Subject: Moored water sampling buoy, forty a year

Hello,

We are a freshwater chemistry group with stations on rivers and lakes. We need an autonomous buoy that draws water from three depths once a day, measures ammonium, nitrate and chloride on board, and reports by radio. Our own workshop will build forty a year for our experiments.

The sensors are ours. They are printed on PET film, 50 mm wide and 0.2 mm thick, one set every 30 mm, with eight dry contact pads at 2.54 mm pitch beside the wet electrodes. Each set serves one day, so a year takes 365. Unused sets must stay dry. The buoy also carries our three screw-in probes (M12 x 1.5, 12 V, up to 60 mm long), which must always stand in water.

It stays out for a year without a visit, in shade and in still water too. One charge should cover 48 hours of pumping in all. One intake belongs in the top metre, one between 1.5 and 2 m, and one below 2.5 m in currents up to 0.5 m/s. In faster water we need to know the true depth. Floods reach 1.6 m/s and bring weed and driftwood, with snatches of 200 N on the mooring, which ends in shackles with 10 mm pins. The electronics need IP67. Fully loaded, the buoy should have at least a fifth of its weight in spare buoyancy.

Two people launch it from a small boat. Please stay under 25 kg, 650 mm across, 1.2 m tall with aerials, and 600 mm draught with anything that hangs stowed. The yearly service happens on the bank, and float and underwater gear should stay on for it.

We are a small machine and print shop. We can keep one mould and no more, and two technicians assemble everything with hand tools.

Regards

**Design reasoning**

**What the water asks**

The year alone and the flood settle most things. At 1.6 m/s the dynamic pressure is ½ · 1000 · 1.6² = 1280 Pa. On roughly 0.14 m² of submerged outline, with a coefficient of 0.6, that is about 110 N of drag, acting some 210 mm below the float's middle. The 200 N snatch comes on top as its own case. I budget 16.5 kg, but a sum over the pieces comes nearer 19 kg, so I size the flotation for 19.

**A ring round a can**

A slim sealed cylinder would be simplest. At 280 mm diameter it carries 19 kg with 310 mm under water, but its waterplane lifts the metacentre only 16 mm above the centre of buoyancy. A 550 mm ring float round the same hull lifts it about 210 mm. I take the ring, with heavy things low.

The one mould goes to the float: rotationally moulded HDPE, 4 mm thick and filled with polystyrene beads, so that a hole doesn't sink it. Cut foam would need a tough skin laid by hand forty times a year.

The battery sets the hull. Its 181 x 167 mm footprint has a diagonal of 241 mm over its rounded corners. PVC pipe of 280 x 5.5 has a bore of 269; the 250 size has 240 and would not let it in. The pipe is sawn, and a milled floor and rim are cemented to it. An aluminium can would need watertight welds.

The dome is sintered nylon, sealed with epoxy and painted, since a formed dome would need a second mould. Prints scatter too much for a face seal, so the skirt is potted in a milled PVC ring. A 3.5 mm O-ring lies under that ring in a groove 2.7 deep, squeezed by 23%. Eight M5 x 110 screws reach the ring from below, through steel tubes in the float's bore. The float is held separately, by a clamp ring on six tie rods, so the dome comes off and the float stays.

**Where the mooring pulls**

The obvious place is the float's four eye bolts. A 200 N snatch there acts 78 mm above the nut. On the M8 thread's 26.6 mm³ that is 590 MPa, against 600 for A4-80, and a pull so far above the drag tips the buoy. The eyes are therefore for lowering and for light lines in slow water.

The mooring goes to a bridle between a lug on the clamp ring, 66 mm below the float's middle, and one on the ballast disc, 447 below. It pulls at the height of the drag, and the upper lug takes three fifths. Only the lugs are modelled so far; the bridle's two legs and ring must still be added. That lug is 26 x 3 mm of 316, bent down by 45 degrees so that the shackle clears the float. A 200 N pull gives 2.6 N m at its root, 67 MPa. The ring itself bends between its rods, which I estimate at 115 to 140 MPa against a yield of 205.

**Film, head and pump**

365 sets make 11 m of film. On a 40 mm core that winds to 66 mm, inside the spools' 82 mm flanges. Both rolls live in a closed cassette, a nylon case under an acrylic cover, with sponge lips at the slots and a dryer, and two thumb screws release it. Sponge lips and brake drag with about 9 N in all, so the take-up needs 9 · 0.033 = 0.30 N m. A worm gearmotor rated 0.5 N m turns it and holds it without a brake. The travel per turn grows as the roll fills, so an optical sensor stops the film on a mark.

The flow cell must seal on the film and touch its pads. A screw drive would do, but it needs its end force controlled. An eccentric with 2 mm of throw gives exactly 4 mm of stroke and stops at dead centre. Gasket and pins take 40 N, and the return springs about 20 more. Adding the worst lever (60 · 2 mm) to friction of 0.2 at cam and journal (60 · 0.2 · 17 mm) gives 0.32 N m, against 0.4 rated. The head slides on two pins. Its bush is 20 long and 30 from the cam, so it would lock only at a friction of 20 / (2 · 30) = 0.33.

A peristaltic pump keeps its works out of the water. Three rollers leave 1.6 mm for two 1 mm hose walls, a 20% squeeze. It stands after the cell, so while it samples, a leak draws air instead of spilling. Even against 2 bar the water asks for only 0.02 N m at 0.6 mL a turn; the motor's 0.12 is mostly for hose friction, still to be measured. Three valves choose the depth, and a fourth lets in air to dry the cell before it opens. Run backward, the pump blows each intake clear, and the pressure at which it bubbles gives the true depth.

Pump, head and cassette mount on an upright 4 mm aluminium plate that stands on a deck, with the valves in front of it, so the whole chassis can be built and tested on a bench. Cam block, manifold, pump housing and spools are milled or turned acetal. The flow cell is clear acrylic.

**Under the keel**

A guard keeps driftwood off the probes. It is printed in PETG as three bowl segments, a cage and a base. All print upside down, with triangular windows that need no supports. Six dowels carry its side load into the keel and spare the tie rods. A closed bowl would trap air round the probes, so twelve vents lie right under its flange. Water then stands within 16 mm of the keel, and the shortest probe reaches 45.

The deep hoses hang on a line with a 0.96 kg sinker, 8.2 N under water. At 0.5 m/s the line catches about 3 N, leans some 11 degrees, and leaves the deepest intake near 2.9 m. For transport all of it is tied inside the base, which is open underneath.

**Energy**

Solar is out, because of the shade; only the bought marker lamp on the crown has a small cell of its own. A 12.8 V, 20 Ah lithium iron phosphate battery holds 256 Wh. A day's work of 0.35 Wh makes 128 a year, sleeping at 0.1 mA 11, and I allow 66 for self-discharge: 205 in all. A small turbine in the cage tops this up and reports the current's speed. It starts charging only near 1 m/s and gives perhaps 0.2 W in a flood, so I count none of it.

**Leads, assembly and service**

Three boards carry power, control and electrode signals. Leads from below pass through open notches in the deck's edge and unplug from above. The aerial leads are coiled under the crown, long enough to stand the dome beside the buoy, and a cord spares them. Motors, valves and generator share one plug type, so each of their leads must carry a printed sleeve with its socket's name. These sleeves aren't in the model yet.

The hull is cemented and leak-tested first. Then come battery, chassis, float and clamp ring, guard, cassette and dome. Service undoes eight screws and two thumb screws.

**Check**

- Film, pitch, pads and 365 sets: met. The 50 mm film runs between flanges 52 apart and winds to 66 of their 82 mm, the gasket covers 25.5 of the 30 mm pitch, and the eight contact pins at 2.54 use 1.2 of their 2 mm stroke.
- Ammonium, nitrate and chloride from three depths: not shown. One set meets all three samples in turn, so carry-over and drift have to be measured with your film.
- Unused sets kept dry for a year: to be tested.
- Probes in water: met, by the vents; 45 - 16 = 29 mm of the shortest stays wet.
- A year in still water: 205 of 256 Wh by estimate, if the pump motor draws well under its full 6 W; to be tested.
- 48 hours of pumping: missed on paper. With the motor at its full 6 W and an open valve at 2 W it is 256 / 8 = 32 hours, and over a year, with sleep and self-discharge taken off, (256 - 11 - 66) / 8 = 22; the real draw is to be measured. Before release, pump and valve together must come down to 179 / 48 = 3.7 W, less what sensors and radio take, or a larger battery must go into a longer hull, which gives it room under the deck and floats its weight. At the full 8 W that takes (8 · 48 + 11) / (1 - 66 / 256) = 532 Wh, or 42 Ah, and something more for sensors and radio; the hull's length, draught, drag and bridle then have to be worked out anew. The model still has the 6 W motor, the 20 Ah battery and the shorter hull.
- Intakes at 0.65, 1.65 and about 2.9 m in 0.5 m/s: to be tested. I expect the deepest near 2.4 m at 1 m/s and 1.8 m in a flood, with the depth logged.
- Flood and 200 N snatch: the lug holds on paper; the clamp ring, and the printed guard that carries the lower leg's pull, need a proof pull. Left as lasered, the edges of ring and ballast disc would cut hands and lines, so both are deburred and rounded to 0.5 mm, with their lugs and the lugs' holes. The ring's small holes are only deburred, since nuts and spacers bear on their rims.
- Weed and driftwood: to be tested. Weed can stop the turbine, but the year's energy doesn't depend on it.
- 10 mm shackle pins: met, holes of 11.
- IP67: to be tested.
- Spare buoyancy: hull 10.7 L, float 12 and wet pieces about 1.5 make 24 L, 27% over 19 kg, where 20% is asked. Met.
- Mass: met at 16.5 kg budgeted or 19 summed, under 25; to be weighed.
- Size: 550 mm across of 650, 1078 tall of 1200, 514 draught of 600. Met.
- Service with float and guard in place: met.
- One mould: met, the float's.
- Assembly by two with hand tools: open. Steaming the float's beads and spin-welding its plug aren't bench work, so the moulder must deliver it filled and closed; clinch nuts and press fits need a hand press, to be tried on the first buoy.
- Reporting by cellular and LoRa: to be tested on site.

design.py (build123d, millimetres) builds the pieces and their assembly, and ends with product, the parts list, where each made piece names the folder of its shop programs. Its other words: bodies: what moves as one, the first standing still; joins: how the copies of a body hold; joints: a tree, each at 0 in the pose drawn; holds_by: the pair that keeps a setting, or hand, or load; couples: gears, screws, belts and cables; followers: pushed along until they touch; springs: their two ends; cables: drawn only; order: each copy with the way it comes from, and how far; show: about six seconds of the product at work; stands: false if it is held, hung or bolted down; mounted: what a wall, door or bench holds; bends: pressed aside as the other moves; yearly: how many are made in a year; spec: the ratings, loads, sizes and flows of such a product; drives: what moves each axis; tools: tool points with their payload. Part 1 of 4:

FILE: design.py
"""Moored water-sampling buoy: a ring float round a sealed hull, in which a pump draws water past a tape of printed electrodes."""

from math import acos, atan2, cos, degrees, hypot, radians, sin, sqrt, tan

from build123d import *


# Heights are measured from the float's middle plane; afloat, the water stands about 14 above it.
DRAUGHT = 500  # down to the foot of the guard

# Float
FLOAT_R = 275
FLOAT_BORE_R = 153.5  # clears the tie rods' spacers even if it is moulded 1% small
FLOAT_NOSE = 40
FLOAT_CROWN = 180
FLOAT_CREST_R = 200
FLOAT_SEAT = 42  # flat rings, clamped between hull rim and clamp ring
FLOAT_CORNER, FLOAT_DRAFT = 6, 0.8
FLOAT_WALL = 4
FLUTE_R, FLUTE_EDGE = 8, 8  # flutes in the bore pass the screw tubes with 4 to spare, and key the float on them
BUNG_AT, BUNG_D, BUNG_FLANGE, BUNG_SEAT = (FLOAT_CREST_R, 0), 19, (30, 2), 43.5  # filling hole in a flat on the underside
POCKET_AT = 272
POCKET_R = 42
POCKET_DRAFT = 10
POCKET_EDGE = 6
POCKET_ROOT = 3
WEB = 10  # half the thickness between two pockets
EYE_AT = 258
EYE_ANGLES = (45, 135, 225, 315)  # the eyes point up and down in turn
EYE_HEIGHT = 96
EYE_R = 12.5
EYE_WIRE = 7.2
EYE_TAIL = 22
EYE_TURNS = (45, 135, 315, 315)  # the planes in which the eyes stand
SLEEVE_D, TUBE_CORE = 12, 11  # each sleeve lies in a tube that is moulded through the web and drilled to size, so that the shell stays closed
SLEEVE_NIP = 0.4  # the sleeve is so much shorter than the web, which the washers grip
EYE_WASHER, BACKING_WASHER = (16, 1.6), (24, 2)  # ISO 7089 on top; ISO 7093 underneath
SLEEVE_BORE = 9  # clearance for M8
HOOK_WIRE = 6
HOOK_SPAN = 42
HOOK_R = (13, 7)
ROPE_D = 5
ROPE_TOP = 620
KNOT_R, KNOT_TURNS = 6.2, 7
HOOK_LEAN, HOOK_NOSE = 25, 25
ROPE_END, TASSEL, STRANDS = (-210, -191, 197), (-26, -6, 20), 8

# Hull
RIM_R = 167
RIM_TOP = 95
WALL = 4
HULL_R, PIPE_WALL = 140, 5.5  # PVC-U pipe 280 x 5.5, DIN 8062 SDR 51; decks and clamp ring clear it by 2.5 or more, for its tolerance and ovality
CEMENT = 0.1  # gap in a cemented socket; floor and rim are milled to the pipe as measured
MOUTH_R = 137
SOCKET_TOP = 52
LEDGE = 56  # face on which the dome ring seals
KEEL = -132
FLOOR_T, FLOOR_LIP, WELL_FLOOR = 12, 4, 6
FLOOR_TOP = KEEL + FLOOR_T
SOLE = KEEL + WELL_FLOOR
PILLAR_L = 90
DECK_Z = FLOOR_TOP + PILLAR_L
SEAL_R = 144.5
SEAL_CORD, SEAL_DEPTH, SEAL_WIDTH = 3.5, 2.7, 4.7  # face groove for a 3.5 O-ring
DOME_SCREW_R = 153
ROD_R, ROD_L, ROD_GRIP = 147.5, 200, 7  # tie rods
# The clamp nuts draw the ring up against a spacer on each rod, so that their torque doesn't bend it. A sponge pad on the ring holds the float with about 500 N
CLAMP_T, CLAMP_BORE_R = 3, 142.5
CLAMP_PAD, CLAMP_SQUEEZE, WASHER_T = (6, 5), 1.5, 1
CLAMP_TOP = CLAMP_SQUEEZE - CLAMP_PAD[1] - FLOAT_SEAT
SPACER_L = FLOAT_SEAT - WASHER_T - CLAMP_TOP
RING_SCREWS = 8
RING_START = 18.5  # keeps them clear of the tie rods
SCREW_TUBE, TUBE_L, TUBE_SINK = (8, 1), 93, 4  # tubes lead the dome's screws through the float; their heads lie open under the clamp ring
TUBE_END = FLOAT_SEAT + TUBE_SINK - TUBE_L
RIM_BUSH_HEAD, RIM_BUSH_D = (16, 6), 8  # each tube bears in a flanged bush, which spreads its load over 150 mm2 of the rim and reaches through to the dome ring's insert
RIM_BUSH_L = LEDGE - FLOAT_SEAT
WEEP_AT, WEEP_D, WEEP_START = 157.5, 10, RING_START + 15  # holes drain the gap behind the rim's lip
CLOCK_AT, CLOCK_PIN, CLOCK_HOLE = RING_START + 30, (4, 20), (4.2, 7)  # one dowel clocks the dome
DECK_SCREW_R = 124
INSERT_HOLE = {4: (5.6, 7), 5: (6.4, 8)}  # diameter and depth for short heat-set inserts, 6.3 and 7.1 over the knurl
INSERT_L = {4: 4.7, 5: 6.7}
DOME_INSERT_DEPTH = 9.5
CLEAR = {2: 2.4, 3: 3.4, 4: 4.5, 5: 5.5, 6: 6.6}  # ISO 273 medium
PITCH = {2: 0.4, 3: 0.5, 4: 0.7, 5: 0.8, 6: 1, 6.35: 0.907, 8: 1.25, 12: 1.5, 20: 1.5}
CORE = {2: 1.6, 3: 2.5, 4: 3.3, 5: 4.2, 6: 5, 6.35: 5.5, 8: 6.8, 12: 10.5, 20: 18.5}

# Dome
SHOULDER_R, SHOULDER = 102, 200
CROWN_R, CROWN = 93, 206
CROWN_WALL = 5
# A milled ring carries the sealing land and the inserts. The dome's skirt is potted in its groove, which takes up the print's scatter
RING_H, RING_BORE_R, RING_LAND, GUTTER = 20, 146.5, (140, 8), 2
RING_TOP = LEDGE + RING_H
SKIRT_R, SKIRT_GROOVE, SKIRT_BED, SKIRT_LEDGE = 157, (6.5, 7), 1, 3
DOME_PLAY = 0.5
DOME_TURN = 30  # the dome's own x axis runs through the shelf
RIB_ANGLES = (120, 240)
RIB_W = 42
RIB_CHAMFER, RIB_BLEND = 9, 25
RIB_LINE = ((88, CROWN), (137, CROWN), (202, 103), (186, 91))  # radius and height along a rib's back
RIB_ROOM = ((80, 201), (134, 201), (181, 127), (147, 106))  # each rib is hollow above its slots
RIB_PLAY = 1.5  # over the hull's rim
RIB_SLOTS = ((183, 112), (175, 107))
RIB_SLOT = (20, 5)
PANEL_ANGLES = (60, 180, 300)
PANEL_SPAN, PANEL_RISE, PANEL_TOP = 20, 2, 168  # raised panels, which run out into the cone
SHELF_R, SHELF_W, SHELF_TOP = 158, 52, 202
SHELF_ROOT = (132, 145)
HOOD_AT, HOOD_R, HOOD_TIP, HOOD_H, HOOD_SKIRT, HOOD_SEAT = 80, 18, 5, 27, 12, 10
PUCK = (58, 50, 20)
PUCK_END, PUCK_BEVEL, PUCK_CORNER = 13, 6, 5  # its back arches from end to end, and is bevelled along both sides
PUCK_SOLE, PUCK_SEAM, PUCK_LEAD = 2.5, 0.5, 9
PUCK_AT = 129
WHIP_AT = 70
WHIP_ANGLES = (189, 155)
WHIP_PAD = (34, 2)  # bevelled all round
WHIP_NUT_ROOM = 12
WHIP_L = 370
VENT_AT = 48
LANYARD_AT, LANYARD_LUG, LANYARD_HOLE, LANYARD_ANCHOR = (0, -36), 10, 4, (-88, 155)  # a cord from crown to drive plate spares the aerial leads; it lets the dome stand on the ground beside the buoy
SMA_D = 6.35  # SMA, 1/4-36
FITTING_D, FITTING_PITCH = 12, 1.5  # keel socket, vent, probes and beacon stud, M12 x 1.5
FITTING_HOLE = 12.5
BEACON_SEAL, BEACON_GROOVE = (20, 2.5), (3.4, 1.9)  # O-ring under its foot, and the groove's width and depth
BEACON_FOOT = 56
BEACON_BAND = 41
BEACON_LENS = 60
BEACON_R = 51
BEACON_CELL_R, BEACON_CELL_TURN = 41, -60
BEACON_KNURL, BEACON_DIAMOND = (36, 7), 5  # diamonds round the band, and rows of them
BEACON_LID, BEACON_SCREW_R = 7, 45

# Guard
COLLAR_R = 133.5
FLANGE, FLANGE_R, EAR_W = 7.5, (124, 142), 18
KEEL_DOWEL, KEEL_DOWEL_R, KEEL_DOWEL_SINK, EAR_HOLE = (5, 12), 129, 6, 5.1  # a dowel in each ear passes the guard's side load into the keel, and spares the rods
SEGMENT_ANGLES, SEGMENT_GAP = (-19, 101, 221), 0.2  # the bowl is printed in thirds
ROD_PLACES, LUG_PLACES, BALLAST_PLACES = (30, 90), (21, 93), (45, 69)  # angles within a third
BOWL_TOP = -170
CAGE_R = 100
CAGE_TOP = -313
CAGE_WALL = 5
BALLAST_Z, BALLAST_T = -450, 5
CAGE_FOOT = BALLAST_Z + BALLAST_T
BOWL_COLUMNS, BOWL_ROWS, BOWL_FIRST, BOWL_PITCH = 12, 4, 34, 30
BOWL_HOLE = (22, 15)
COLLAR_VENT = (10, 8)  # above each column, under the flange: lets the air out of the bowl, so that the probes stand in water
CAGE_COLUMNS, CAGE_ROWS, CAGE_PITCH, CAGE_START = 15, 3, 40, 14
CAGE_HOLE = (34, 32)
CAGE_SLOTS = (0, 5, 6, 7, 13, 14)  # these columns are open all the way down, so that the current reaches the propeller
SLOT_L, SLOT_POINT = 102, 20
CAGE_SCREW_R, LUG_W = 87, 14
LUG_T = 6
# In a current the mooring goes to a bridle, shackled to a lug on the clamp ring and one on the ballast. It pulls at the height of the drag, 210 below the float's middle,
# so the ring's lug takes three fifths. The float's eyes are for lowering, and for light lines in water slower than 0.6 m/s
BRIDLE_AT, BRIDLE_LUG, BRIDLE_HOLE = 112, 26, 11
TAB_ROOT, TAB_BEND, TAB_DROOP, TAB_L = 171, 3, 45, 25  # the ring's lug is bent down, so that its shackle clears the float
CUT_EDGE = 0.5  # radius on the laser-cut edges of clamp ring and ballast, which hands and lines touch
COIL_PLACE, COIL_Z, COIL_TIP, COIL_ROOT, COIL_WALL = 60, -240, 100, 117, 129.5  # a lug in each third; a tie through it holds the spare hose
TIE_AT, TIE, TIE_LOOP, TIE_HOLE, TIE_BEND = 107, (7.6, 1.2), (30, 38), 8, 4

# Drop line
# Sinker, strainers and coil are tied under the ballast, in the guard's open base: a hand frees them there before the buoy is launched. They are drawn stowed; x runs downstream.
BASE_POSTS = (2, 7, 12)  # these columns have no window, but a screw lug and two slots for a tie
BASE_SLOT, BASE_SLOTS = (9, 3), (-493.5, -463.5)
HANK_R, HANK_Z, HANK_PITCH, HANK_START = (93, 88.7, 84.5), -491, 5.5, 122  # deep hose, line and middle hose are seized together every 300, and coiled as one
GLAND_AT, GLAND_D, GLAND_HOLE, GLAND_LUG = (0, 40), 20, 20.5, 34  # two glands, M20 x 1.5, keep the hoses taut past the propeller
GLAND_FLATS, GLAND_H, GLAND_THREAD, GLAND_WAY_R, GLAND_WAYS = 24, 25, 13, 3.5, (30, 270, 150)
FAIRLEAD_D, FAIRLEAD_L, FAIRLEAD_THREAD, THROAT_D, BELL_R = 45, 32, 10, 13, 15  # the hoses leave over a bell mouth of three diameters' radius, and touch no cut edge
LINE_EYE, LINE_EYE_H, LINE_EYE_COLLAR, LINE_EYE_THREAD = (28, 16), 17, (17, 6), 13  # eye bolt M6, after DIN 580
SINKER_X, SINKER_TIES = 46.5, (-32, 32)
SINKER_D, SINKER_L, SINKER_EDGE = 45, 80, 3
LINE_D, LINE_HOLE, LINE_MOUTH, LINE_STUB, KNOT_ROOM = 3, 4, 2, 4, (12, 47)
STRAINER_X, STRAINER_Y = -44, 2
TIE_SLOT = (6, 10)  # each tie is drawn tight round the web between two of these in the ballast
SILT_HOLES, SILT_HOLE = [(0, -45), (-45, -45), (-45, 45)], 32

# Hull floor
BATTERY = (181, 167, 77)  # 20 Ah block, lying on its side
BATTERY_POLE = (60, SOLE + 58)
STRAP_T, STRAP_W, STRAP_R = 1.5, 30, 2
STRAP_LEG = 93.5
PAD_L, PAD_T, PAD_SQUEEZE = 170, 3, 1  # foam between strap and battery
STRAP_RISE = SOLE + BATTERY[2] + PAD_T - PAD_SQUEEZE - FLOOR_TOP
STRAP_END = 118
STRAP_SCREW = 109
BATTERY_EDGE = 6
BULKHEAD_D = 8
VALVES = (-22, 0, 22, -44)  # one for each depth; the fourth lets in air, so that the cell is pumped dry before it opens
INTAKES = [(x, -106) for x in VALVES[:3]]
BULKHEAD_THREAD, HULL_THREAD = 17, 19  # each fitting screws through the floor, and is locked by a nut inside
DRAIN = (-106, -42)
PROBES = [(-28, 103), (0, 106), (28, 103)]
DRAIN_VALVE_L, KEEL_HOSE_L = 24, 24
KEEL_SOCKET, SOCKET_NOSE, KEEL_PLUG_L = (106, 42), (5, 12), 34
LEAK, LEAK_D = (-106, 42), 20

# Chassis
DECK_T, DECK_R = 3, 131
DECK_TOP = DECK_Z + DECK_T
PLATE_Y, PLATE_T = 15, 4  # front face of the drive plate; depths d count forward from it
PLATE_HALF, PLATE_TOP, PLATE_KNEE, PLATE_CUT = 120, 160, 140, 15
PLATE_BEND = 5
PLATE_FOOT = 34
FOOT_SCREWS = [(x, 41) for x in (-108, -40, 40, 108)]
POSTS = [(x, y) for x in (-62, 62) for y in (66, 108)]
POST_D, POST_L, POST_THREAD = 10, 67, 10
SHELF_Z = DECK_TOP + POST_L
SHELF_FRONT = 50
STANDOFF = 12  # from the sheet's far face
BOARD_T = 1.6
BOARD_EDGE = 5
POWER_AT, POWER_SIZE = (22, 79), (110, 56)
FUSE_AT, FUSE_SPAN, FUSE_PEG = (41, 21), 22.5, 2.7  # holder for a 5 x 20 fuse: its first pin, the span of its pins, and the hole for its peg
MAIN_AT, MAIN_SIZE = (-57, 115), (100, 70)
ANALOGUE_AT, ANALOGUE_SIZE = (88, 24), (60, 50)
POWER_SOCKETS = {"switch": (-40, -22), "pump": (-31, -22), "cam": (-22, -22), "valve 1": (-13, -22), "valve 2": (-4, -22), "valve 3": (5, -22), "valve 4": (14, -22), "take-up": (23, -22),
                 "generator": (49, -12), "battery": (48, 2), "charger": (-7, 22), "harness": (-49, 0)}
MAIN_SOCKETS = {"index": (-34, -29), "shut": (-24, -29), "open": (-14, -29), "probe 3": (-2, -29), "probe 2": (10, -29), "probe 1": (22, -29), "leak": (34, -29), "harness": (-44, 0), "analogue": (-27, 29), "cellular": (2, 30), "satellite": (18, 30), "radio": (37, 30), "pressure": (-9.5, 19.5)}
ANALOGUE_SOCKETS = {"head": (-24, 0), "link": (20, 0)}
DRYER, DRYER_D, DRYER_H = (97, -46), 46, 86  # screwed into the deck by hand, and changed with the cassette; it takes 25 g of water
REED_AT, REED_HOLES = (-96, 60), 16
CLINCH_HOLE = {3: 4.2, 4: 5.4}
SINK = 2.24  # ISO 10642 head, in diameters
BREAK = 0.5  # lead-in chamfers
TIGHT = 0.02  # a dowel's hole is reamed so much under its size
HAND_HOLE = (0, -42, 130, 44)

# Measuring head
CAM_R, CAM_THROW, CAM_W = 13, 2, 14
LIFT = 2 * CAM_THROW
TAPE_D = 32  # depth of the tape's centre line
CAMSHAFT_D, CAMSHAFT_L, CAMSHAFT_HUB, CAMSHAFT_FLAT = 8, 50, (14, 10), 3.2
RUN = 0.06  # play of a running fit, taken off the shaft
MOTOR_SHAFT, MOTOR_FLAT, MOTOR_REACH, MOTOR_HOLES, MOTOR_PILOT = 4, 1.5, 12, 17, 7  # 25 mm spur gearmotor
GRUB_AT = 4
BLOCK = (76, 49, 21)
BLOCK_TOP = 7
BLOCK_POCKET, BLOCK_NOTCH, MILL_R = (36, 16), (20, 12), 4.5
BLOCK_SCREWS = [(x, -2) for x in (-22, 22)]
BLOCK_DOWELS, DOWEL_DEPTH = [(x, -6) for x in (-31, 31)], 7  # cam block and backing plate are dowelled to holes that are reamed in one jig with the motor's pilot
GUIDE_X, GUIDE_D, GUIDE_L = 30, 6, 40
GUIDE_WELL = (11, 10)  # the pins stand in wells, into which the slide's bush dips
GUIDE_Z = BLOCK_TOP - GUIDE_WELL[1]
SLIDE_Z = CAM_R - CAM_THROW
SLIDE_T, SLIDE_FRONT, SLIDE_BACK = 10, 22, 17
BUSH_D, BUSH_L = 10, 20  # the cam pushes one and a half lengths from it
GUIDE_SLOT = 7.5  # the second pin runs in a slot, since acetal and aluminium grow unequally with heat
FLAG_X, FLAG_W, FLAG_END, FLAG_ROOT = 24, 2, 28, 3.5
SPRING_D, SPRING_WIRE = 9, 0.8
SPRING_L = GUIDE_Z + GUIDE_L - SLIDE_Z - SLIDE_T
SWITCHES = [(-FLAG_X, SLIDE_Z + 1), (FLAG_X, SLIDE_Z + SLIDE_T + 3)]  # each is dark for 120 degrees of the cam, which stops midway
SWITCH_HOLES = 19
CELL_W, CELL_FRONT, CELL_BACK, CELL_H = 30, 21, 23, 23
CELL_Z = SLIDE_Z + SLIDE_T
CELL_STEP, CELL_LEDGE = 13, 15
CELL_SCREWS = [(x, -4) for x in (-10.5, 10.5)]
GASKET_Y, GASKET, GASKET_R = -4, 21.5, 4.5  # the gasket's centre line, a rounded square
GASKET_W, GASKET_T, GASKET_SQUEEZE = 4, 5, 1.6  # closed-cell sponge: 32% takes 35 N
GASKET_GROOVE, GASKET_SINK = 4.5, 1.8  # shut, the cell leaves 1.6 under the tape: water fills so thin a gap and sweeps out the air
PORT_D, PORT_THREAD, PORT_BORE = 6.35, 7, 2  # 1/4-28 ports
CELL_PORTS = [(5.5, -7), (-5.5, 1)]  # where inlet and outlet rise inside the gasket
CELL_PORT_Z = 13
CONTACT_Y, CONTACT_HOLES, CONTACT_H, CONTACT_PITCH = 18, 24, 6, 2.54
CONTACT_STROKE, CONTACT_PRESS = 2, 1.2  # the shut cell uses 60% of the pins' stroke
TAPE_W, TAPE_T = 50, 0.2  # PET film, which the guides bend by 1%
TAPE_Z = CELL_Z + CELL_H - GASKET_SINK + GASKET_T + LIFT - GASKET_SQUEEZE
ANVIL = (40, 59, 16)
ANVIL_Z = TAPE_Z + TAPE_T
ANVIL_SCREWS = [(x, ANVIL_Z + ANVIL[2] / 2) for x in (-7, 7)]
ANVIL_DOWELS = [(x, ANVIL_Z + ANVIL[2] / 2) for x in (-15, 15)]
INDEX_D, INDEX_L, INDEX_AT = 6, 26, 53  # M6 barrel

# Cassette
SPOOL_X, SPOOL_Z = 65, 112
SPOOL_BORE, SPOOL_JOURNAL, SPOOL_CORE, SPOOL_FLANGE = 16, 28, 40, 82
SPOOL_ROOM, FLANGE_T, JOURNAL_L = 52, 2.5, 3
SPOOL_L = SPOOL_ROOM + 2 * (FLANGE_T + JOURNAL_L)
KEYWAY = (4, 10.5)
FRESH_D, SPENT_D = 62, 47  # together, 11 m of tape
CASE_WALL, CASE_L, CHAMBER_R, LID_T = 3, 61, 44, 6
SPONGE_T, SPONGE_GAP = 2, 1.4  # gaskets under the cover and round both hubs are squeezed by 30%
CASE_RIM = CASE_L - SPONGE_GAP
SCREW_COLLAR, PIN_COLLAR = 4.5, 12  # the cover stops on these
HUB_GASKET = (43, 33)
ROLLER_X, ROLLER_D, PEG_D, PEG_L, PEG_PLAY = 40, 20, 6, 2, 0.4
ROLLER_Z = ANVIL_Z + ROLLER_D / 2
LIP = (3, 5)
LIP_X, LIP_PRESS, LIP_L = 25, 0.5, CASE_RIM - CASE_WALL
BRAKE_PRESS, BRAKE_HOLDER = 1, (6, 9)
BRIDGE = (80, 154)
PINS = [(0, 89), (0, 145)]
PIN_D, PIN_L, PIN_THREAD = 8, 60.5, 12
COVER_SCREWS = [(s * x, z) for s in (-1, 1) for x, z in ((SPOOL_X, SPOOL_Z + 49), (SPOOL_X + 49, SPOOL_Z))]
HUB_L = 62
SACHET_AT, SACHET = (6, SPOOL_Z + 5), (22, 38)
WORM_SHAFT, WORM_FLAT, WORM_REACH = 6, 2.5, 14  # worm gearmotor
WORM_HOLES = [(x, y) for x in (-9, 9) for y in (9, -24)]
CAPSTAN_NECK, CAPSTAN_BUSH, DOG_AT = 10, 14, 30

# Pump
PUMP_AT = (-84, 10)
PUMP, COVER_T = (64, 52, 20), 3
TRACK_R, PUMP_STEP = 20, 8.5
HOSE_D, HOSE_BORE, HOSE_GRIP = 5, 3, 4.6
HOSE_R = TRACK_R - HOSE_D / 2
HOSE_AT, HOSE_LEG = 14, 35
ROTOR_D, ROTOR_T = 32, 8
PINCH_AT, PINCH_D, PINCH_L, PINCH_PIN = 12.4, 12, 10.5, 4  # the rollers squeeze both walls of the hose by 20%: 0.6 mL a turn
PINCH_ANGLES = (30, 150, 270)
PUMP_SCREWS = [(-26, 16), (26, -8)]
PUMP_DOWELS = [(26, 16), (-26, -8)]

# Valves
MANIFOLD_AT, MANIFOLD, MANIFOLD_MID = (0, -97), (106, 32, 30), -11
MANIFOLD_ENDS = (MANIFOLD_MID - MANIFOLD[0] / 2, MANIFOLD_MID + MANIFOLD[0] / 2)
VALVE_PORT, VALVE_HOLES, VALVE_FLANGE = 4, 24, 4
PLUNGER, VALVE_SEAT, VALVE_LIFT = (12, 20), 5, 1.5
INLET_Z, GALLERY_Z = 12, 22
MANIFOLD_SCREWS = [(MANIFOLD_MID + x, 9) for x in (-47, 47)]
BARB_ROOT, ELBOW, CLIP_L = 4, 7, 5
PUSH_D, PUSH_L, FILTER_L = 10, 12, 14  # push-in fittings: the chassis comes off its hoses by hand
# Run backward, the pump draws air through a check valve on its outlet and blows each hose and mesh clear. A sensor on the gallery reads suction and bubbling pressure: a blinded mesh, and the true depth.
TEE_TOP, PURGE_D, PURGE_L = 11, 9, 13
GAUGE_X, GAUGE_D, GAUGE_L, GAUGE_STUD, GAUGE_THREAD = -33, 12, 24, 13, 15
STRAINER_D, STRAINER_L, MESH_L = 20, 24, 36  # its 0.1 mesh is fifteen times finer than the narrowest way behind it
TAIL_L = 20

# Generator
POD_TURN = -22  # the current runs this way, through the cage's slots
POD_AT = (8, 0, BALLAST_Z + 90)
POD_D, POD_BORE, POD_L, POD_SCREW_R = 45, 30, 58, 18.75
SPIGOT_L, GROOVE_D, GROOVE_W = 6, 27.6, 2.1  # piston groove for a 27 x 1.5 O-ring
NOSE_L, NOSE_THROAT = 42, 12
SEAL = (16, 7)  # 6 x 16 x 7 radial seal, greased between its two lips
BEARING, BEARING_SPAN = (19, 6), 21  # two 626
BEARING_SEAT = BEARING[0] - 0.06  # a press fit in acetal
COUPLING_ROOM, BULKHEAD_AT, BULKHEAD_T = 16.5, 16, 3
ALTERNATOR, GENERATOR_HOLES = (28, 28), 12
CAP_T, FEED_D = 8, 9
SHAFT_D, SHAFT_NOSE, SHAFT_TAIL, SHAFT_COLLAR = 6, -70, 5, 8.5
SHAFT_STEP = -3.5
TRACK_D, TRACK_END, CHROME = 5.96, -34, 0.02  # the seal's track as chromed and polished, within h11: the front bearing slips over it to its seat
TRACK_GROUND = TRACK_D - 2 * CHROME
PROP_AT, PROP_HUB, PROP_PITCH, PROP_PIN = -58, (22, 24), 130, 2
BLADE = ((8, 20, 5), (25, 27, 4.5), (45, 36, 3.8), (62, 34, 3), (71, 20, 2.4), (74.5, 8, 1.8))  # radius, chord, thickness
BRACKET_T, BRACKET_BEND, BRACKET_FOOT = 3, 3, 62
BRACKET_WINDOW, BRACKET_WINDOW_AT = (46, 23), 39  # lets the propeller's wake through
BRACKET_X = POD_AT[0] + POD_L + CAP_T
BRACKET_SCREWS = [BRACKET_X - d for d in (18, 50)]

# Ways for cables and hoses, each wide enough for its plugs: (x, y, length, width) of slots
NOTCH_AT, NOTCH_W, NOTCH_L = 103, 26, 60  # open notches in the deck's edge: it lifts off past the leads and the drain
NOTCH_ANGLES = (75, 105, degrees(atan2(DRAIN[1], DRAIN[0])))
VALVE_WAY, INDEX_WAY, SWITCH_WAY = (49, 2, 18, 18), (0, 73, 18, 10), 10
PLATE_WAYS = [VALVE_WAY, INDEX_WAY, *[(x, z, SWITCH_WAY, SWITCH_WAY) for x, z in SWITCHES]]


UP = (Align.CENTER, Align.CENTER, Align.MIN)
DOWN = (Align.CENTER, Align.CENTER, Align.MAX)


def polar(r, angle, z=0):
    return (r * cos(radians(angle)), r * sin(radians(angle)), z)


def ring(r, count, start=0, z=0):
    return [polar(r, start + k * 360 / count, z) for k in range(count)]


def half_section(points):
    """A closed outline of (radius, height) in the XZ plane, to be revolved about Z."""
    with BuildSketch(Plane.XZ) as section:
        Polygon(*points, align=None)
    return section.sketch


def radial(angle):
    """The upright plane through the axis at that angle: x is the radius, y the height."""
    return Plane((0, 0, 0), x_dir=polar(1, angle), z_dir=polar(1, angle - 90))


def facing(r, angle, z):
    """The upright plane that looks outward at that radius and angle: y is up."""
    return Plane(polar(r, angle, z), x_dir=polar(1, angle + 90), z_dir=polar(1, angle))


def turned(points):
    with BuildPart() as part:
        revolve(half_section(points), Axis.Z)
    return part.part


def corners(size, at=(0, 0)):
    """A board's four fixing holes."""
    return [(at[0] + i * (size[0] / 2 - BOARD_EDGE), at[1] + j * (size[1] / 2 - BOARD_EDGE)) for i in (-1, 1) for j in (-1, 1)]


def pair(at, spacing):
    return [(at[0] + side * spacing / 2, at[1]) for side in (-1, 1)]


def shifted(points, by):
    return [(x + by[0], y + by[1]) for x, y in points]


def rims(part, *heights):
    """The round edges of a turned piece that lie at those heights."""
    return [e for e in part.edges().filter_by(GeomType.CIRCLE) if any(abs(e.arc_center.Z - z) < 1e-4 for z in heights)]


def point_of(d):
    """Length of a 118 degree drill point."""
    return d / 2 / tan(radians(59))


def tap_drill_depth(d, thread):
    return round(thread + 3 * PITCH[d], 1)


class Drilled(BasePartObject):
    """A blind hole down the local z axis that ends in the drill's point."""

    def __init__(self, d, depth):
        super().__init__(turned([(0, 0), (d / 2, 0), (d / 2, -depth), (0, -depth - point_of(d))]), mode=Mode.SUBTRACT)


class Tapped(BasePartObject):
    """A blind tapped hole down the local z axis, drilled three pitches deeper than its thread unless a depth is given."""

    def __init__(self, d, thread, depth=None):
        depth, r = depth or tap_drill_depth(d, thread), CORE[d] / 2
        super().__init__(turned([(0, 0), (d / 2, 0), (d / 2, -thread), (r, -thread), (r, -depth), (0, -depth - point_of(2 * r))]), mode=Mode.SUBTRACT)


class Dowelled(BasePartObject):
    """A blind reamed hole down the local z axis, drilled 0.2 smaller and 1 deeper."""

    def __init__(self, d, depth):
        r = round(d - 0.2, 1) / 2
        super().__init__(turned([(0, 0), (d / 2, 0), (d / 2, -depth), (r, -depth), (r, -depth - 1), (0, -depth - 1 - point_of(2 * r))]), mode=Mode.SUBTRACT)


class InsertHole(BasePartObject):
    """The pocket of a heat-set insert, down the local z axis."""

    def __init__(self, d, depth=None):
        across, depth = INSERT_HOLE[d][0], depth or INSERT_HOLE[d][1]
        super().__init__(turned([(0, 0), (across / 2, 0), (across / 2, -depth), (0, -depth)]), mode=Mode.SUBTRACT)


def below(x, y, z=0):
    """A place on a face that looks down."""
    return Pos(x, y, z) * Rot(180, 0, 0)


def toward_front(x, y, z):
    return Pos(x, y, z) * Rot(90, 0, 0)


def toward_back(x, y, z):
    return Pos(x, y, z) * Rot(-90, 0, 0)


def ways(slots):
    with BuildSketch() as sketch:
        for x, y, length, width in slots:
            with Locations((x, y)):
                SlotOverall(length, width) if length > width else Circle(width / 2)
    return sketch.sketch


# ---------------------------------------------------------------- float, hull, dome and guard


def float_body(inset=0):
    """The float's outside, or the surface that lies so far inside it."""
    nose = Vector(FLOAT_R - FLOAT_NOSE, 0)
    crown = Vector(FLOAT_CREST_R, -sqrt((FLOAT_CROWN - FLOAT_NOSE) ** 2 - (nose.X - FLOAT_CREST_R) ** 2))
    blend = nose + (nose - crown).normalized() * (FLOAT_NOSE - inset)
    seat = FLOAT_SEAT - inset
    seat_end = crown.X - sqrt((FLOAT_CROWN - inset) ** 2 - (seat - crown.Y) ** 2)
    with BuildPart() as body:
        with BuildSketch(Plane.XZ):
            with BuildLine():
                ThreePointArc((blend.X, -blend.Y), (FLOAT_R - inset, 0), blend)
                for side in (1, -1):
                    RadiusArc((seat_end, side * seat), (blend.X, side * blend.Y), side * (FLOAT_CROWN - inset))
                Polyline((seat_end, seat), (0, seat), (0, -seat), (seat_end, -seat))
            make_face()
        revolve(axis=Axis.Z)
        with BuildPart(mode=Mode.PRIVATE) as bore:
            for z, draft in ((0, 0), (seat, FLOAT_DRAFT)):
                with BuildSketch(Plane.XY.offset(z)) as plan:
                    Circle(FLOAT_BORE_R + inset + draft)
                    with PolarLocations(DOME_SCREW_R, RING_SCREWS, RING_START):
                        Circle(FLUTE_R + inset + draft)
                    fillet([v for v in plan.vertices() if hypot(v.X, v.Y) < FLOAT_BORE_R + inset + draft + 0.01 and hypot(v.Y, v.X - FLOAT_BORE_R) > 3 * FLOAT_WALL], FLUTE_EDGE - inset - draft)
            loft(ruled=True)
            mirror(about=Plane.XY)
        add(bore.part, mode=Mode.SUBTRACT)
        fillet([e for f in body.faces().filter_by(Plane.XY) for e in f.inner_wires()[0].edges()], FLOAT_CORNER - inset)
        with BuildPart(mode=Mode.PRIVATE) as pocket:
            r = POCKET_R + inset * tan(radians(45 - POCKET_DRAFT / 2))
            with Locations((0, 0, WEB - inset)):
                Cone(r, r + 50 * tan(radians(POCKET_DRAFT)), 50, align=UP)
            fillet(pocket.edges().sort_by(Axis.Z)[0], POCKET_ROOT + inset)
        for side in (0, 180):
            with Locations(*[Pos(polar(POCKET_AT, a)) * Rot(0, 0, a) * Rot(side, 0, 0) for a in EYE_ANGLES]):
                add(pocket.part, mode=Mode.SUBTRACT)
        cut = [f for f in body.faces() if f.center().X ** 2 + f.center().Y ** 2 > 200**2 and f.bounding_box().diagonal < 200]
        edges = [e for f in cut for e in f.edges()]
        fillet([e for e in edges if sum(e.is_same(other) for other in edges) == 1], POCKET_EDGE - inset)
        with Locations(*[polar(EYE_AT, a) for a in EYE_ANGLES]):
            Hole(TUBE_CORE / 2 + inset)
        with Locations((*BUNG_AT, inset - BUNG_SEAT)):
            Cylinder(BUNG_FLANGE[0] / 2 + 1 + inset, FLOAT_WALL, align=DOWN, mode=Mode.SUBTRACT)
    return body.part


def make_float():
    with BuildPart() as part:
        add(float_body())
        add(float_body(FLOAT_WALL), mode=Mode.SUBTRACT)
        with Locations(*[polar(EYE_AT, a) for a in EYE_ANGLES]):
            Hole(SLEEVE_D / 2)
        with Locations(below(*BUNG_AT, -BUNG_SEAT)):
            Hole(BUNG_D / 2, 2 * FLOAT_WALL)
    return part.part


def make_float_filling():
    """Polystyrene beads, steamed solid inside the float."""
    with BuildPart() as part:
        add(float_body(FLOAT_WALL))
    return part.part


def make_float_sleeve():
    with BuildPart() as part:
        Cylinder(SLEEVE_D / 2 - 0.1, 2 * WEB - SLEEVE_NIP)
        Hole(SLEEVE_BORE / 2)
        chamfer(part.edges().filter_by(GeomType.CIRCLE).group_by(SortBy.RADIUS)[-1], 0.3)
    return part.part


ROD_ANGLES = [start + angle for start in SEGMENT_ANGLES for angle in ROD_PLACES]
CAGE_ANGLES = [start + angle for start in SEGMENT_ANGLES for angle in LUG_PLACES]
BALLAST_ANGLES = [start + angle for start in SEGMENT_ANGLES for angle in BALLAST_PLACES]
BASE_ANGLES = [CAGE_START + column * 360 / CAGE_COLUMNS for column in BASE_POSTS]
BRIDLE_TURN = POD_TURN + 180
GLAND_R, GLAND_TURN = hypot(*GLAND_AT), POD_TURN + degrees(atan2(GLAND_AT[1], GLAND_AT[0]))
PLUG_R = HULL_R - PIPE_WALL - CEMENT
BATTERY_WELL = (BATTERY[0] + 1, BATTERY[1] + 1)


def make_hull_tube():
    with BuildPart() as part:
        with Locations((0, 0, KEEL + FLOOR_LIP)):
            Cylinder(HULL_R, SOCKET_TOP - KEEL - FLOOR_LIP, align=UP)
        Hole(HULL_R - PIPE_WALL)
    return part.part


def make_hull_floor():
    with BuildPart() as part:
        revolve(half_section([(0, KEEL), (HULL_R, KEEL), (HULL_R, KEEL + FLOOR_LIP), (PLUG_R, KEEL + FLOOR_LIP), (PLUG_R, FLOOR_TOP), (0, FLOOR_TOP)]), Axis.Z)
        chamfer(rims(part, FLOOR_TOP), 2 * BREAK)
        with BuildSketch(Plane.XY.offset(SOLE)):  # wells for battery and leak sensor
            RectangleRounded(*BATTERY_WELL, BATTERY_EDGE + 0.5)
            with Locations(LEAK):
                Circle(LEAK_D / 2 + CEMENT)
        extrude(amount=FLOOR_T, mode=Mode.SUBTRACT)
        for places, d in ((pair((0, 0), 2 * STRAP_SCREW), 5), (ring(DECK_SCREW_R, 4), 4)):
            with Locations(*[(p[0], p[1], FLOOR_TOP) for p in places]):
                InsertHole(d)
        for places, d in (([*INTAKES, DRAIN], BULKHEAD_D), ([*PROBES, KEEL_SOCKET], FITTING_D)):  # tapped
            with Locations(*[(x, y, FLOOR_TOP) for x, y in places]):
                Hole(d / 2)
        with Locations(*[below(*polar(KEEL_DOWEL_R, a, KEEL)) for a in ROD_ANGLES]):
            Dowelled(KEEL_DOWEL[0] - TIGHT, KEEL_DOWEL_SINK)
    return part.part


def make_hull_rim():
    lip, socket_r, top = RIM_R - WALL, HULL_R + CEMENT, RIM_TOP - DOME_PLAY
    with BuildPart() as part:
        revolve(half_section([(socket_r, FLOAT_SEAT), (RIM_R, FLOAT_SEAT), (RIM_R, top), (lip, top), (lip, LEDGE), (MOUTH_R, LEDGE), (MOUTH_R, SOCKET_TOP), (socket_r, SOCKET_TOP)]), Axis.Z)
        chamfer([e for e in rims(part, top, FLOAT_SEAT) if e.radius < RIM_R - 1], 2 * BREAK)
        with BuildSketch(Plane.XY.offset(LEDGE)):
            Circle(SEAL_R + SEAL_WIDTH / 2)
            Circle(SEAL_R - SEAL_WIDTH / 2, mode=Mode.SUBTRACT)
        extrude(amount=-SEAL_DEPTH, mode=Mode.SUBTRACT)
        with Locations(*[below(*p) for p in ring(DOME_SCREW_R, RING_SCREWS, RING_START, FLOAT_SEAT)]):
            CounterBoreHole((RIM_BUSH_D + CEMENT) / 2, (RIM_BUSH_HEAD[0] + CEMENT) / 2, RIM_BUSH_HEAD[1], RIM_BUSH_L)
        with Locations(*ring(WEEP_AT, RING_SCREWS, WEEP_START, LEDGE)):
            Hole(WEEP_D / 2, LEDGE - FLOAT_SEAT)
        with Locations(polar(DOME_SCREW_R, CLOCK_AT, LEDGE)):
            Hole((CLOCK_PIN[0] - TIGHT) / 2, LEDGE - FLOAT_SEAT)
        with Locations(*[below(*polar(ROD_R, a, FLOAT_SEAT)) for a in ROD_ANGLES]):
            InsertHole(5)
    return part.part


def make_rim_bush():
    with BuildPart() as part:
        Cylinder(RIM_BUSH_HEAD[0] / 2, RIM_BUSH_HEAD[1], align=UP)
        Cylinder(RIM_BUSH_D / 2, RIM_BUSH_L, align=UP)
        chamfer(rims(part, 0, RIM_BUSH_L), 0.3)
        with Locations(below(0, 0)):
            CounterBoreHole(CLEAR[5] / 2, (SCREW_TUBE[0] + CEMENT) / 2, TUBE_SINK)
    return part.part


def sawn_tube(length):
    with BuildPart() as part:
        Cylinder(SCREW_TUBE[0] / 2, length, align=UP)
        Hole(SCREW_TUBE[0] / 2 - SCREW_TUBE[1])
    return part.part


def make_screw_tube():
    return sawn_tube(TUBE_L)


def make_rod_spacer():
    return sawn_tube(SPACER_L)


def clamp_face():
    """The clamp ring's flat part, out to where its lug is bent."""
    with BuildSketch() as face:
        Circle(RIM_R)
        with Locations(polar(TAB_ROOT / 2, BRIDLE_TURN)):
            Rectangle(TAB_ROOT, BRIDLE_LUG, rotation=BRIDLE_TURN)
        fillet([v for v in face.vertices() if v.X < 0 and abs(hypot(v.X, v.Y) - RIM_R) < 0.01], TAB_BEND)
        Circle(CLAMP_BORE_R, mode=Mode.SUBTRACT)
        with Locations(*[polar(ROD_R, a) for a in ROD_ANGLES]):
            Circle(CLEAR[5] / 2, mode=Mode.SUBTRACT)
        with PolarLocations(DOME_SCREW_R, RING_SCREWS, RING_START):
            Circle(SCREW_TUBE[0] / 2 + 1, mode=Mode.SUBTRACT)
    return face.sketch


def bridle_tab(reach):
    """A round-ended lug along +x, with its hole so far out."""
    with BuildSketch() as tab:
        Rectangle(reach, BRIDLE_LUG, align=(Align.MIN, Align.CENTER))
        with Locations((reach, 0)):
            Circle(BRIDLE_LUG / 2)
            Circle(BRIDLE_HOLE / 2, mode=Mode.SUBTRACT)
    return tab.sketch


TAB_KNEE = Rot(0, 0, BRIDLE_TURN) * Pos(TAB_ROOT, 0, -TAB_BEND)  # the lug is bent about this place's y axis
ON_TAB = TAB_KNEE * Rot(0, TAB_DROOP, 0) * Pos(0, 0, TAB_BEND)


def make_clamp_ring():
    knee = Plane(TAB_KNEE)
    with BuildPart() as part:
        extrude(clamp_face(), amount=CLAMP_T)
        with BuildSketch(facing(TAB_ROOT, BRIDLE_TURN, 0)):
            Rectangle(BRIDLE_LUG, CLAMP_T, align=(Align.CENTER, Align.MIN))
        revolve(axis=Axis(knee.origin, knee.y_dir), revolution_arc=TAB_DROOP)
        extrude(ON_TAB * bridle_tab(TAB_L), amount=CLAMP_T)
        # All but the edges through the sheet, the bend's lines, and the small holes, on whose rims nuts and spacers bear
        fillet([e for e in part.edges() if min(abs(e.length - CLAMP_T), abs(e.length - BRIDLE_LUG)) > 0.01 and not CLAMP_BORE_R + 1 < hypot(e.center().X, e.center().Y) < RIM_R - 1], CUT_EDGE)
    return part.part


RING_R = RIM_R - WALL - DOME_PLAY
SKIRT_FOOT = RING_TOP - SKIRT_GROOVE[1] + SKIRT_BED


def skirt_band(width, z):
    """A ring of that width under the dome's skirt, at that height."""
    with BuildSketch(Plane.XY.offset(z)) as band:
        Circle(SKIRT_R + width / 2)
        Circle(SKIRT_R - width / 2, mode=Mode.SUBTRACT)
    return band.sketch


def make_dome_ring():
    land_r, land_top = RING_LAND[0], LEDGE + RING_LAND[1]
    with BuildPart() as part:
        revolve(half_section([(land_r, LEDGE), (RING_R, LEDGE), (RING_R, RING_TOP), (RING_BORE_R, RING_TOP), (RING_BORE_R, land_top), (land_r, land_top)]), Axis.Z)
        chamfer([e for e in rims(part, LEDGE) if e.radius > RING_BORE_R], GUTTER)
        extrude(skirt_band(SKIRT_GROOVE[0], RING_TOP), amount=-SKIRT_GROOVE[1], mode=Mode.SUBTRACT)
        with Locations(*[below(*p) for p in ring(DOME_SCREW_R, RING_SCREWS, RING_START, LEDGE)]):
            InsertHole(5, DOME_INSERT_DEPTH)
        with Locations(polar(DOME_SCREW_R, CLOCK_AT, LEDGE)):
            Cylinder(CLOCK_HOLE[0] / 2, CLOCK_HOLE[1], align=UP, mode=Mode.SUBTRACT)
    return part.part


def make_ring_potting():
    """Resin, poured in the dome ring's groove round the skirt."""
    with BuildPart() as part:
        extrude(skirt_band(SKIRT_GROOVE[0], RING_TOP), amount=-SKIRT_GROOVE[1])
        extrude(skirt_band(WALL, SKIRT_FOOT), amount=SKIRT_GROOVE[1], mode=Mode.SUBTRACT)
    return part.part


def rib_body(outline, inset=0):
    """A rib, or the room inside it: its top blends into its back, and one chamfer runs along both."""
    with BuildPart() as body:
        with BuildSketch(Plane.XZ) as side:
            Polygon(*outline, align=None)
            fillet(side.vertices().sort_by_distance(outline[1])[0], RIB_BLEND - inset)
        extrude(amount=RIB_W / 2 - inset, both=True)
        chamfer([e for e in body.edges().filter_by(Plane.XZ) if e.center().X > outline[0][0] + 1 and e.center().Z > outline[2][1]], RIB_CHAMFER - inset / 2)
    return body.part

def make_dome():
    inner, outer = SKIRT_R - WALL / 2, SKIRT_R + WALL / 2
    slope = (RIM_R - SHOULDER_R) / (SHOULDER - RIM_TOP)
    under = CROWN - CROWN_WALL
    cone_r = lambda z: RIM_R - (z - RIM_TOP) * slope
    room_r = lambda z: cone_r(z) - WALL * hypot(1, slope)
    knee = RIM_TOP + (room_r(RIM_TOP) - inner) / slope
    with BuildPart() as part:
        revolve(half_section([(0, SKIRT_FOOT), (outer, SKIRT_FOOT), (outer, RIM_TOP), (RIM_R, RIM_TOP), (SHOULDER_R, SHOULDER), (CROWN_R, CROWN), (0, CROWN)]), Axis.Z)
        panel = half_section([(RIM_R - PANEL_RISE, RIM_TOP), (RIM_R + PANEL_RISE, RIM_TOP), (cone_r(PANEL_TOP) + 0.2, PANEL_TOP), (cone_r(PANEL_TOP) - PANEL_RISE, PANEL_TOP)])
        for angle in PANEL_ANGLES:
            revolve(Rot(0, 0, angle - PANEL_SPAN / 2) * panel, Axis.Z, PANEL_SPAN)
        with BuildPart(mode=Mode.PRIVATE) as rib:
            add(rib_body([*RIB_LINE, (RIM_R + RIB_PLAY, RIB_LINE[-1][1]), (RIM_R + RIB_PLAY, RIM_TOP), (RIB_LINE[0][0], RIM_TOP)]))
            with BuildSketch(Plane.XZ):
                with Locations(*RIB_SLOTS):
                    SlotOverall(*RIB_SLOT, rotation=90 + degrees(atan2(slope, 1)))
            extrude(amount=RIB_W, both=True, mode=Mode.SUBTRACT)
        hollow = rib_body(RIB_ROOM, WALL)
        with Locations(*[Rot(0, 0, a) for a in RIB_ANGLES]):
            add(rib.part)
            add(hollow, mode=Mode.SUBTRACT)
        with BuildSketch(Plane.XZ):  # shelf for the satellite puck
            with BuildLine():
                Polyline(SHELF_ROOT, (CROWN_R, SHELF_ROOT[1]), (CROWN_R, SHELF_TOP), (SHELF_R, SHELF_TOP), (SHELF_R, SHELF_TOP - WALL))
                RadiusArc((SHELF_R, SHELF_TOP - WALL), SHELF_ROOT, -60)
            make_face()
        extrude(amount=SHELF_W / 2, both=True)
        with Locations((HOOD_AT, 0, under)):  # seat of the hood
            Cylinder(HOOD_R, CROWN_WALL, align=UP)
        with BuildSketch(Plane.XY.offset(CROWN)):  # one pad under both whips
            SlotArc(CenterArc((0, 0), WHIP_AT, WHIP_ANGLES[1], WHIP_ANGLES[0] - WHIP_ANGLES[1], mode=Mode.PRIVATE), WHIP_PAD[0])
        extrude(amount=WHIP_PAD[1])
        chamfer(part.edges().group_by(Axis.Z)[-1], WHIP_PAD[1] - BREAK)
        ledge = [(inner, RING_TOP), (inner - SKIRT_LEDGE, RING_TOP), (inner - SKIRT_LEDGE, RING_TOP + SKIRT_LEDGE), (inner, RING_TOP + 2 * SKIRT_LEDGE)]  # rests on the ring while the resin sets
        revolve(half_section([(0, SKIRT_FOOT), (inner, SKIRT_FOOT), *ledge, (inner, knee), (room_r(under - 3), under - 3), (CROWN_R - 2, under), (0, under)]), Axis.Z, mode=Mode.SUBTRACT)
        with Locations((*LANYARD_AT, under)):
            Box(WALL, LANYARD_LUG, LANYARD_LUG, align=DOWN)
            with Locations((0, 0, -LANYARD_LUG / 2)):
                Cylinder(LANYARD_HOLE / 2, WALL, rotation=(0, 90, 0), mode=Mode.SUBTRACT)
        with Locations((HOOD_AT, 0, CROWN)):
            Hole(HOOD_SEAT, CROWN_WALL + 1)
        with Locations((0, 0, CROWN), (VENT_AT, 0, CROWN)):
            Hole(FITTING_HOLE / 2, CROWN_WALL + 1)
        with Locations(*[polar(WHIP_AT, a, CROWN) for a in WHIP_ANGLES]):
            Hole(SMA_D / 2 + 0.2, CROWN_WALL + 1)
            Cylinder(WHIP_NUT_ROOM / 2, WHIP_PAD[1], align=UP, mode=Mode.SUBTRACT)
        with BuildSketch(Plane.XY.offset(CROWN)):
            Circle((sum(BEACON_SEAL) + BEACON_GROOVE[0]) / 2)
            Circle((sum(BEACON_SEAL) - BEACON_GROOVE[0]) / 2, mode=Mode.SUBTRACT)
        extrude(amount=-BEACON_GROOVE[1], mode=Mode.SUBTRACT)
    return part.part


HOOD_ROOM_R = HOOD_SEAT - 2.5
PUCK_LEAD_Z = SHELF_TOP + PUCK_LEAD - CROWN


def make_lead_hood():
    """Covers the place where the puck's lead enters, and is potted once that is in."""
    spigot_r, room_r = HOOD_SEAT - 0.2, HOOD_ROOM_R
    with BuildPart() as part:
        revolve(half_section([(room_r, -CROWN_WALL), (spigot_r, -CROWN_WALL), (spigot_r, 0), (HOOD_R, 0), (HOOD_R, HOOD_SKIRT), (HOOD_TIP, HOOD_H), (0, HOOD_H), (0, HOOD_SKIRT), (room_r, HOOD_SKIRT)]), Axis.Z)
        with Locations(Pos(0, 0, PUCK_LEAD_Z) * Rot(0, 90, 0)):
            Cylinder(1.5, HOOD_R + 1, align=UP, mode=Mode.SUBTRACT)
    return part.part


def triangle(width, height, straight=0):
    """A window that points down, its top edge at the origin; a slot has straight sides above its point."""
    side = [(width / 2, -straight), (width / 2, 0)] if straight else [(width / 2, 0)]
    with BuildSketch() as window:
        Polygon(*[(-x, y) for x, y in side[::-1]], (0, -straight - height), *side, align=None)
        fillet(window.vertices(), 1)
    return window.sketch.face()


def lugs(r, angles, width, wall=CAGE_WALL):
    """Round-ended lugs that reach in from the guard's wall, their ends centred on radius r."""
    with BuildSketch() as sketch:
        for angle in angles:
            with Locations(polar((r + CAGE_R) / 2, angle)):
                SlotCenterToCenter(CAGE_R - r, width, rotation=angle)
        Circle(CAGE_R - wall + 1, mode=Mode.INTERSECT)
    return sketch.sketch


def corbel(angle, foot, wall_r, tip=CAGE_SCREW_R - LUG_W / 2, root_r=CAGE_R - WALL / 2):
    """A lug that stands on that height. Its back slopes to the wall, so that it prints upside down without supports."""
    top = foot + 2 * LUG_T
    with BuildPart() as part:
        with BuildSketch(radial(angle)):
            Polygon((tip, foot), (root_r, foot), (wall_r, top + 1.2 * (wall_r - tip)), (tip, top), align=None)
        extrude(amount=LUG_W / 2, both=True)
    return part.part


def make_guard_segment():
    collar, under, (inner, outer), span = COLLAR_R + WALL, KEEL - FLANGE, FLANGE_R, 360 / len(SEGMENT_ANGLES)
    with BuildPart() as part:
        section = half_section([(inner, KEEL), (outer, KEEL), (outer, under), (collar, under), (collar, BOWL_TOP), (CAGE_R, CAGE_TOP), (CAGE_R - WALL, CAGE_TOP), (COLLAR_R, BOWL_TOP), (COLLAR_R, under), (inner, under)])
        revolve(Rot(0, 0, SEGMENT_GAP / 2) * section, Axis.Z, span - SEGMENT_GAP)
        fillet([e for e in part.edges().filter_by(Axis.Z) if hypot(e.center().X, e.center().Y) > outer - 0.1], WALL - 1)
        with BuildSketch(Plane.XY.offset(KEEL)):  # ears for tie rods and dowels
            for angle in ROD_PLACES:
                with Locations(polar((ROD_R + KEEL_DOWEL_R) / 2, angle)):
                    SlotCenterToCenter(ROD_R - KEEL_DOWEL_R, EAR_W, rotation=angle)
        extrude(amount=-FLANGE)
        add([*[corbel(a, CAGE_TOP, CAGE_R + 10) for a in LUG_PLACES], corbel(COIL_PLACE, COIL_Z, COIL_WALL, COIL_TIP, COIL_ROOT)])
        with Locations(below(*polar(TIE_AT + TIE[1] / 2, COIL_PLACE, COIL_Z))):
            Cylinder(TIE_HOLE / 2, TIE_LOOP[1], align=DOWN, mode=Mode.SUBTRACT)
        window, columns = triangle(*BOWL_HOLE), BOWL_COLUMNS // len(SEGMENT_ANGLES)
        extrude([facing(CAGE_R - 5 * WALL, (k + 0.5) * span / columns, CAGE_TOP + BOWL_FIRST + row * BOWL_PITCH) * window for k in range(columns) for row in range(BOWL_ROWS)], amount=60, mode=Mode.SUBTRACT)
        extrude([facing(COLLAR_R - WALL, (k + 0.5) * span / columns, under) * triangle(*COLLAR_VENT) for k in range(columns)], amount=3 * WALL, mode=Mode.SUBTRACT)
        for r, d in ((ROD_R, CLEAR[5]), (KEEL_DOWEL_R, EAR_HOLE)):
            with Locations(*[polar(r, a, KEEL) for a in ROD_PLACES]):
                Hole(d / 2, FLANGE)
        with Locations(*[below(*polar(CAGE_SCREW_R, a, CAGE_TOP)) for a in LUG_PLACES]):
            InsertHole(5)
    return part.part


def make_guard_cage():
    with BuildPart() as part:
        revolve(half_section([(CAGE_R - CAGE_WALL, CAGE_FOOT), (CAGE_R, CAGE_FOOT), (CAGE_R, CAGE_TOP), (CAGE_R - CAGE_WALL, CAGE_TOP)]), Axis.Z)
        window, slot = triangle(*CAGE_HOLE), triangle(CAGE_HOLE[0], SLOT_POINT, SLOT_L)
        place = lambda column, row: facing(CAGE_R - 2 * CAGE_WALL, CAGE_START + column * 360 / CAGE_COLUMNS, CAGE_TOP - 3 - row * CAGE_PITCH)
        lattice = [(k + row % 2 / 2, row) for k in range(CAGE_COLUMNS) for row in range(CAGE_ROWS) if not {k, (k + row % 2) % CAGE_COLUMNS} & set(CAGE_SLOTS)]
        extrude([*[place(*at) * window for at in lattice], *[place(k, 0) * slot for k in CAGE_SLOTS]], amount=3 * CAGE_WALL, mode=Mode.SUBTRACT)
        for r, angles, width in ((CAGE_SCREW_R, CAGE_ANGLES, LUG_W), (GLAND_R, [GLAND_TURN], GLAND_LUG)):
            extrude(Pos(0, 0, CAGE_TOP) * lugs(r, angles, width), amount=-LUG_T)
        add([corbel(a, CAGE_FOOT, CAGE_R - WALL / 2) for a in BALLAST_ANGLES])
        for r, angles, d in ((CAGE_SCREW_R, CAGE_ANGLES, CLEAR[5]), (GLAND_R, [GLAND_TURN], GLAND_HOLE)):
            with Locations(*[polar(r, a, CAGE_TOP) for a in angles]):
                Hole(d / 2, LUG_T)
        with Locations(*[below(*polar(CAGE_SCREW_R, a, CAGE_FOOT)) for a in BALLAST_ANGLES]):
            InsertHole(5)
    return part.part


def make_guard_base():
    """The guard's lowest row, open underneath: it houses the stowed drop line."""
    with BuildPart() as part:
        revolve(half_section([(CAGE_R - WALL, -DRAUGHT), (CAGE_R, -DRAUGHT), (CAGE_R, BALLAST_Z), (CAGE_R - WALL, BALLAST_Z)]), Axis.Z)
        fillet(rims(part, -DRAUGHT), WALL / 2 - BREAK)
        extrude(Pos(0, 0, BALLAST_Z) * lugs(CAGE_SCREW_R, BASE_ANGLES, LUG_W, WALL), amount=-LUG_T)
        window = triangle(*CAGE_HOLE)
        extrude([facing(CAGE_R - 2 * WALL, CAGE_START + k * 360 / CAGE_COLUMNS, BALLAST_Z - LUG_T) * window for k in range(CAGE_COLUMNS) if k not in BASE_POSTS], amount=3 * WALL, mode=Mode.SUBTRACT)
        with BuildSketch(*[facing(CAGE_R - 2 * WALL, a, z) for a in BASE_ANGLES for z in BASE_SLOTS]):
            Rectangle(*BASE_SLOT)
        extrude(amount=3 * WALL, mode=Mode.SUBTRACT)
        with Locations(*[polar(CAGE_SCREW_R, a, BALLAST_Z) for a in BASE_ANGLES]):
            Hole(CLEAR[5] / 2, LUG_T)
    return part.part


TIE_SLOTS = [*[p for y in SINKER_TIES for p in pair((SINKER_X, y), SINKER_D + TIE_SLOT[0])], *pair((STRAINER_X, STRAINER_Y), 2 * STRAINER_D + TIE_SLOT[0])]


def make_ballast():
    with BuildPart() as part:
        with BuildSketch() as outline:
            Circle(CAGE_R)
            with Locations(polar(BRIDLE_AT / 2, BRIDLE_TURN)):
                SlotCenterToCenter(BRIDLE_AT, BRIDLE_LUG, rotation=POD_TURN)
            fillet([v for v in outline.vertices() if v.X < 0 and abs(hypot(v.X, v.Y) - CAGE_R) < 0.01], BALLAST_T)
            with Locations(*[Rot(0, 0, POD_TURN) * Pos(x, y) for x, y in TIE_SLOTS]):
                RectangleRounded(*TIE_SLOT, 1, mode=Mode.SUBTRACT)
        extrude(amount=BALLAST_T)
        for places, d in (([GLAND_AT], GLAND_HOLE), ([(0, 0)], CLEAR[6]), (SILT_HOLES, SILT_HOLE), ([(-BRIDLE_AT, 0)], BRIDLE_HOLE)):
            with Locations(*[Rot(0, 0, POD_TURN) * Pos(x, y) for x, y in places]):
                Hole(d / 2)
        levels = part.edges().group_by(Axis.Z)
        fillet([*levels[0], *levels[-1]], CUT_EDGE)
        with Locations(*[below(*polar(CAGE_SCREW_R, a)) for a in BALLAST_ANGLES]):
            CounterSinkHole(CLEAR[5] / 2, SINK * 5 / 2, counter_sink_angle=90)
        with Locations(*[polar(r, POD_TURN) for r in BRACKET_SCREWS], *[polar(CAGE_SCREW_R, a) for a in BASE_ANGLES]):
            Hole(5 / 2)
    return part.part


def make_fairlead():
    """It is the lower gland's nut. The origin is on its top face, under the ballast."""
    with BuildPart() as part:
        Cylinder(FAIRLEAD_D / 2, FAIRLEAD_L, align=DOWN)
        chamfer(rims(part, 0, -FAIRLEAD_L), BREAK)
        Hole(THROAT_D / 2)
        fillet(min(rims(part, -FAIRLEAD_L), key=lambda e: e.radius), BELL_R)
        Tapped(GLAND_D, FAIRLEAD_THREAD)
    return part.part


def make_sinker():
    """Its line is threaded down the axis, and knotted in the room underneath."""
    with BuildPart() as part:
        Cylinder(SINKER_D / 2, SINKER_L, align=UP)
        chamfer(rims(part, 0, SINKER_L), SINKER_EDGE)
        with Locations(below(0, 0)):
            CounterBoreHole(LINE_HOLE / 2, KNOT_ROOM[0] / 2, KNOT_ROOM[1])
        chamfer([e for e in rims(part, SINKER_L) if e.radius < LINE_HOLE], LINE_MOUTH)
    return part.part


# ---------------------------------------------------------------- chassis and boards


def make_battery_strap():
    rise = STRAP_RISE + STRAP_T
    with BuildPart() as part:
        with BuildSketch(Plane.XZ) as section:
            half = [(STRAP_END, 0), (STRAP_END, STRAP_T), (STRAP_LEG + STRAP_T, STRAP_T), (STRAP_LEG + STRAP_T, rise)]
            under = [(STRAP_LEG, rise - STRAP_T), (STRAP_LEG, 0)]
            Polygon(*half, *[(-x, z) for x, z in half[::-1]], *[(-x, z) for x, z in under[::-1]], *under, align=None)
            for x, z, r in ((STRAP_LEG, rise - STRAP_T, STRAP_R), (STRAP_LEG + STRAP_T, STRAP_T, STRAP_R), (STRAP_LEG, 0, STRAP_R + STRAP_T), (STRAP_LEG + STRAP_T, rise, STRAP_R + STRAP_T)):
                fillet([v for v in section.vertices() if hypot(abs(v.X) - x, v.Y - z) < 0.01], r)
        extrude(amount=STRAP_W / 2, both=True)
        with GridLocations(2 * STRAP_SCREW, 0, 2, 1):
            Hole(CLEAR[5] / 2)
    return part.part


DECK_NUTS = [*FOOT_SCREWS, *shifted(MANIFOLD_SCREWS, MANIFOLD_AT), DRYER]
NOTCH = (NOTCH_AT + NOTCH_L / 2, 0, NOTCH_L, NOTCH_W)
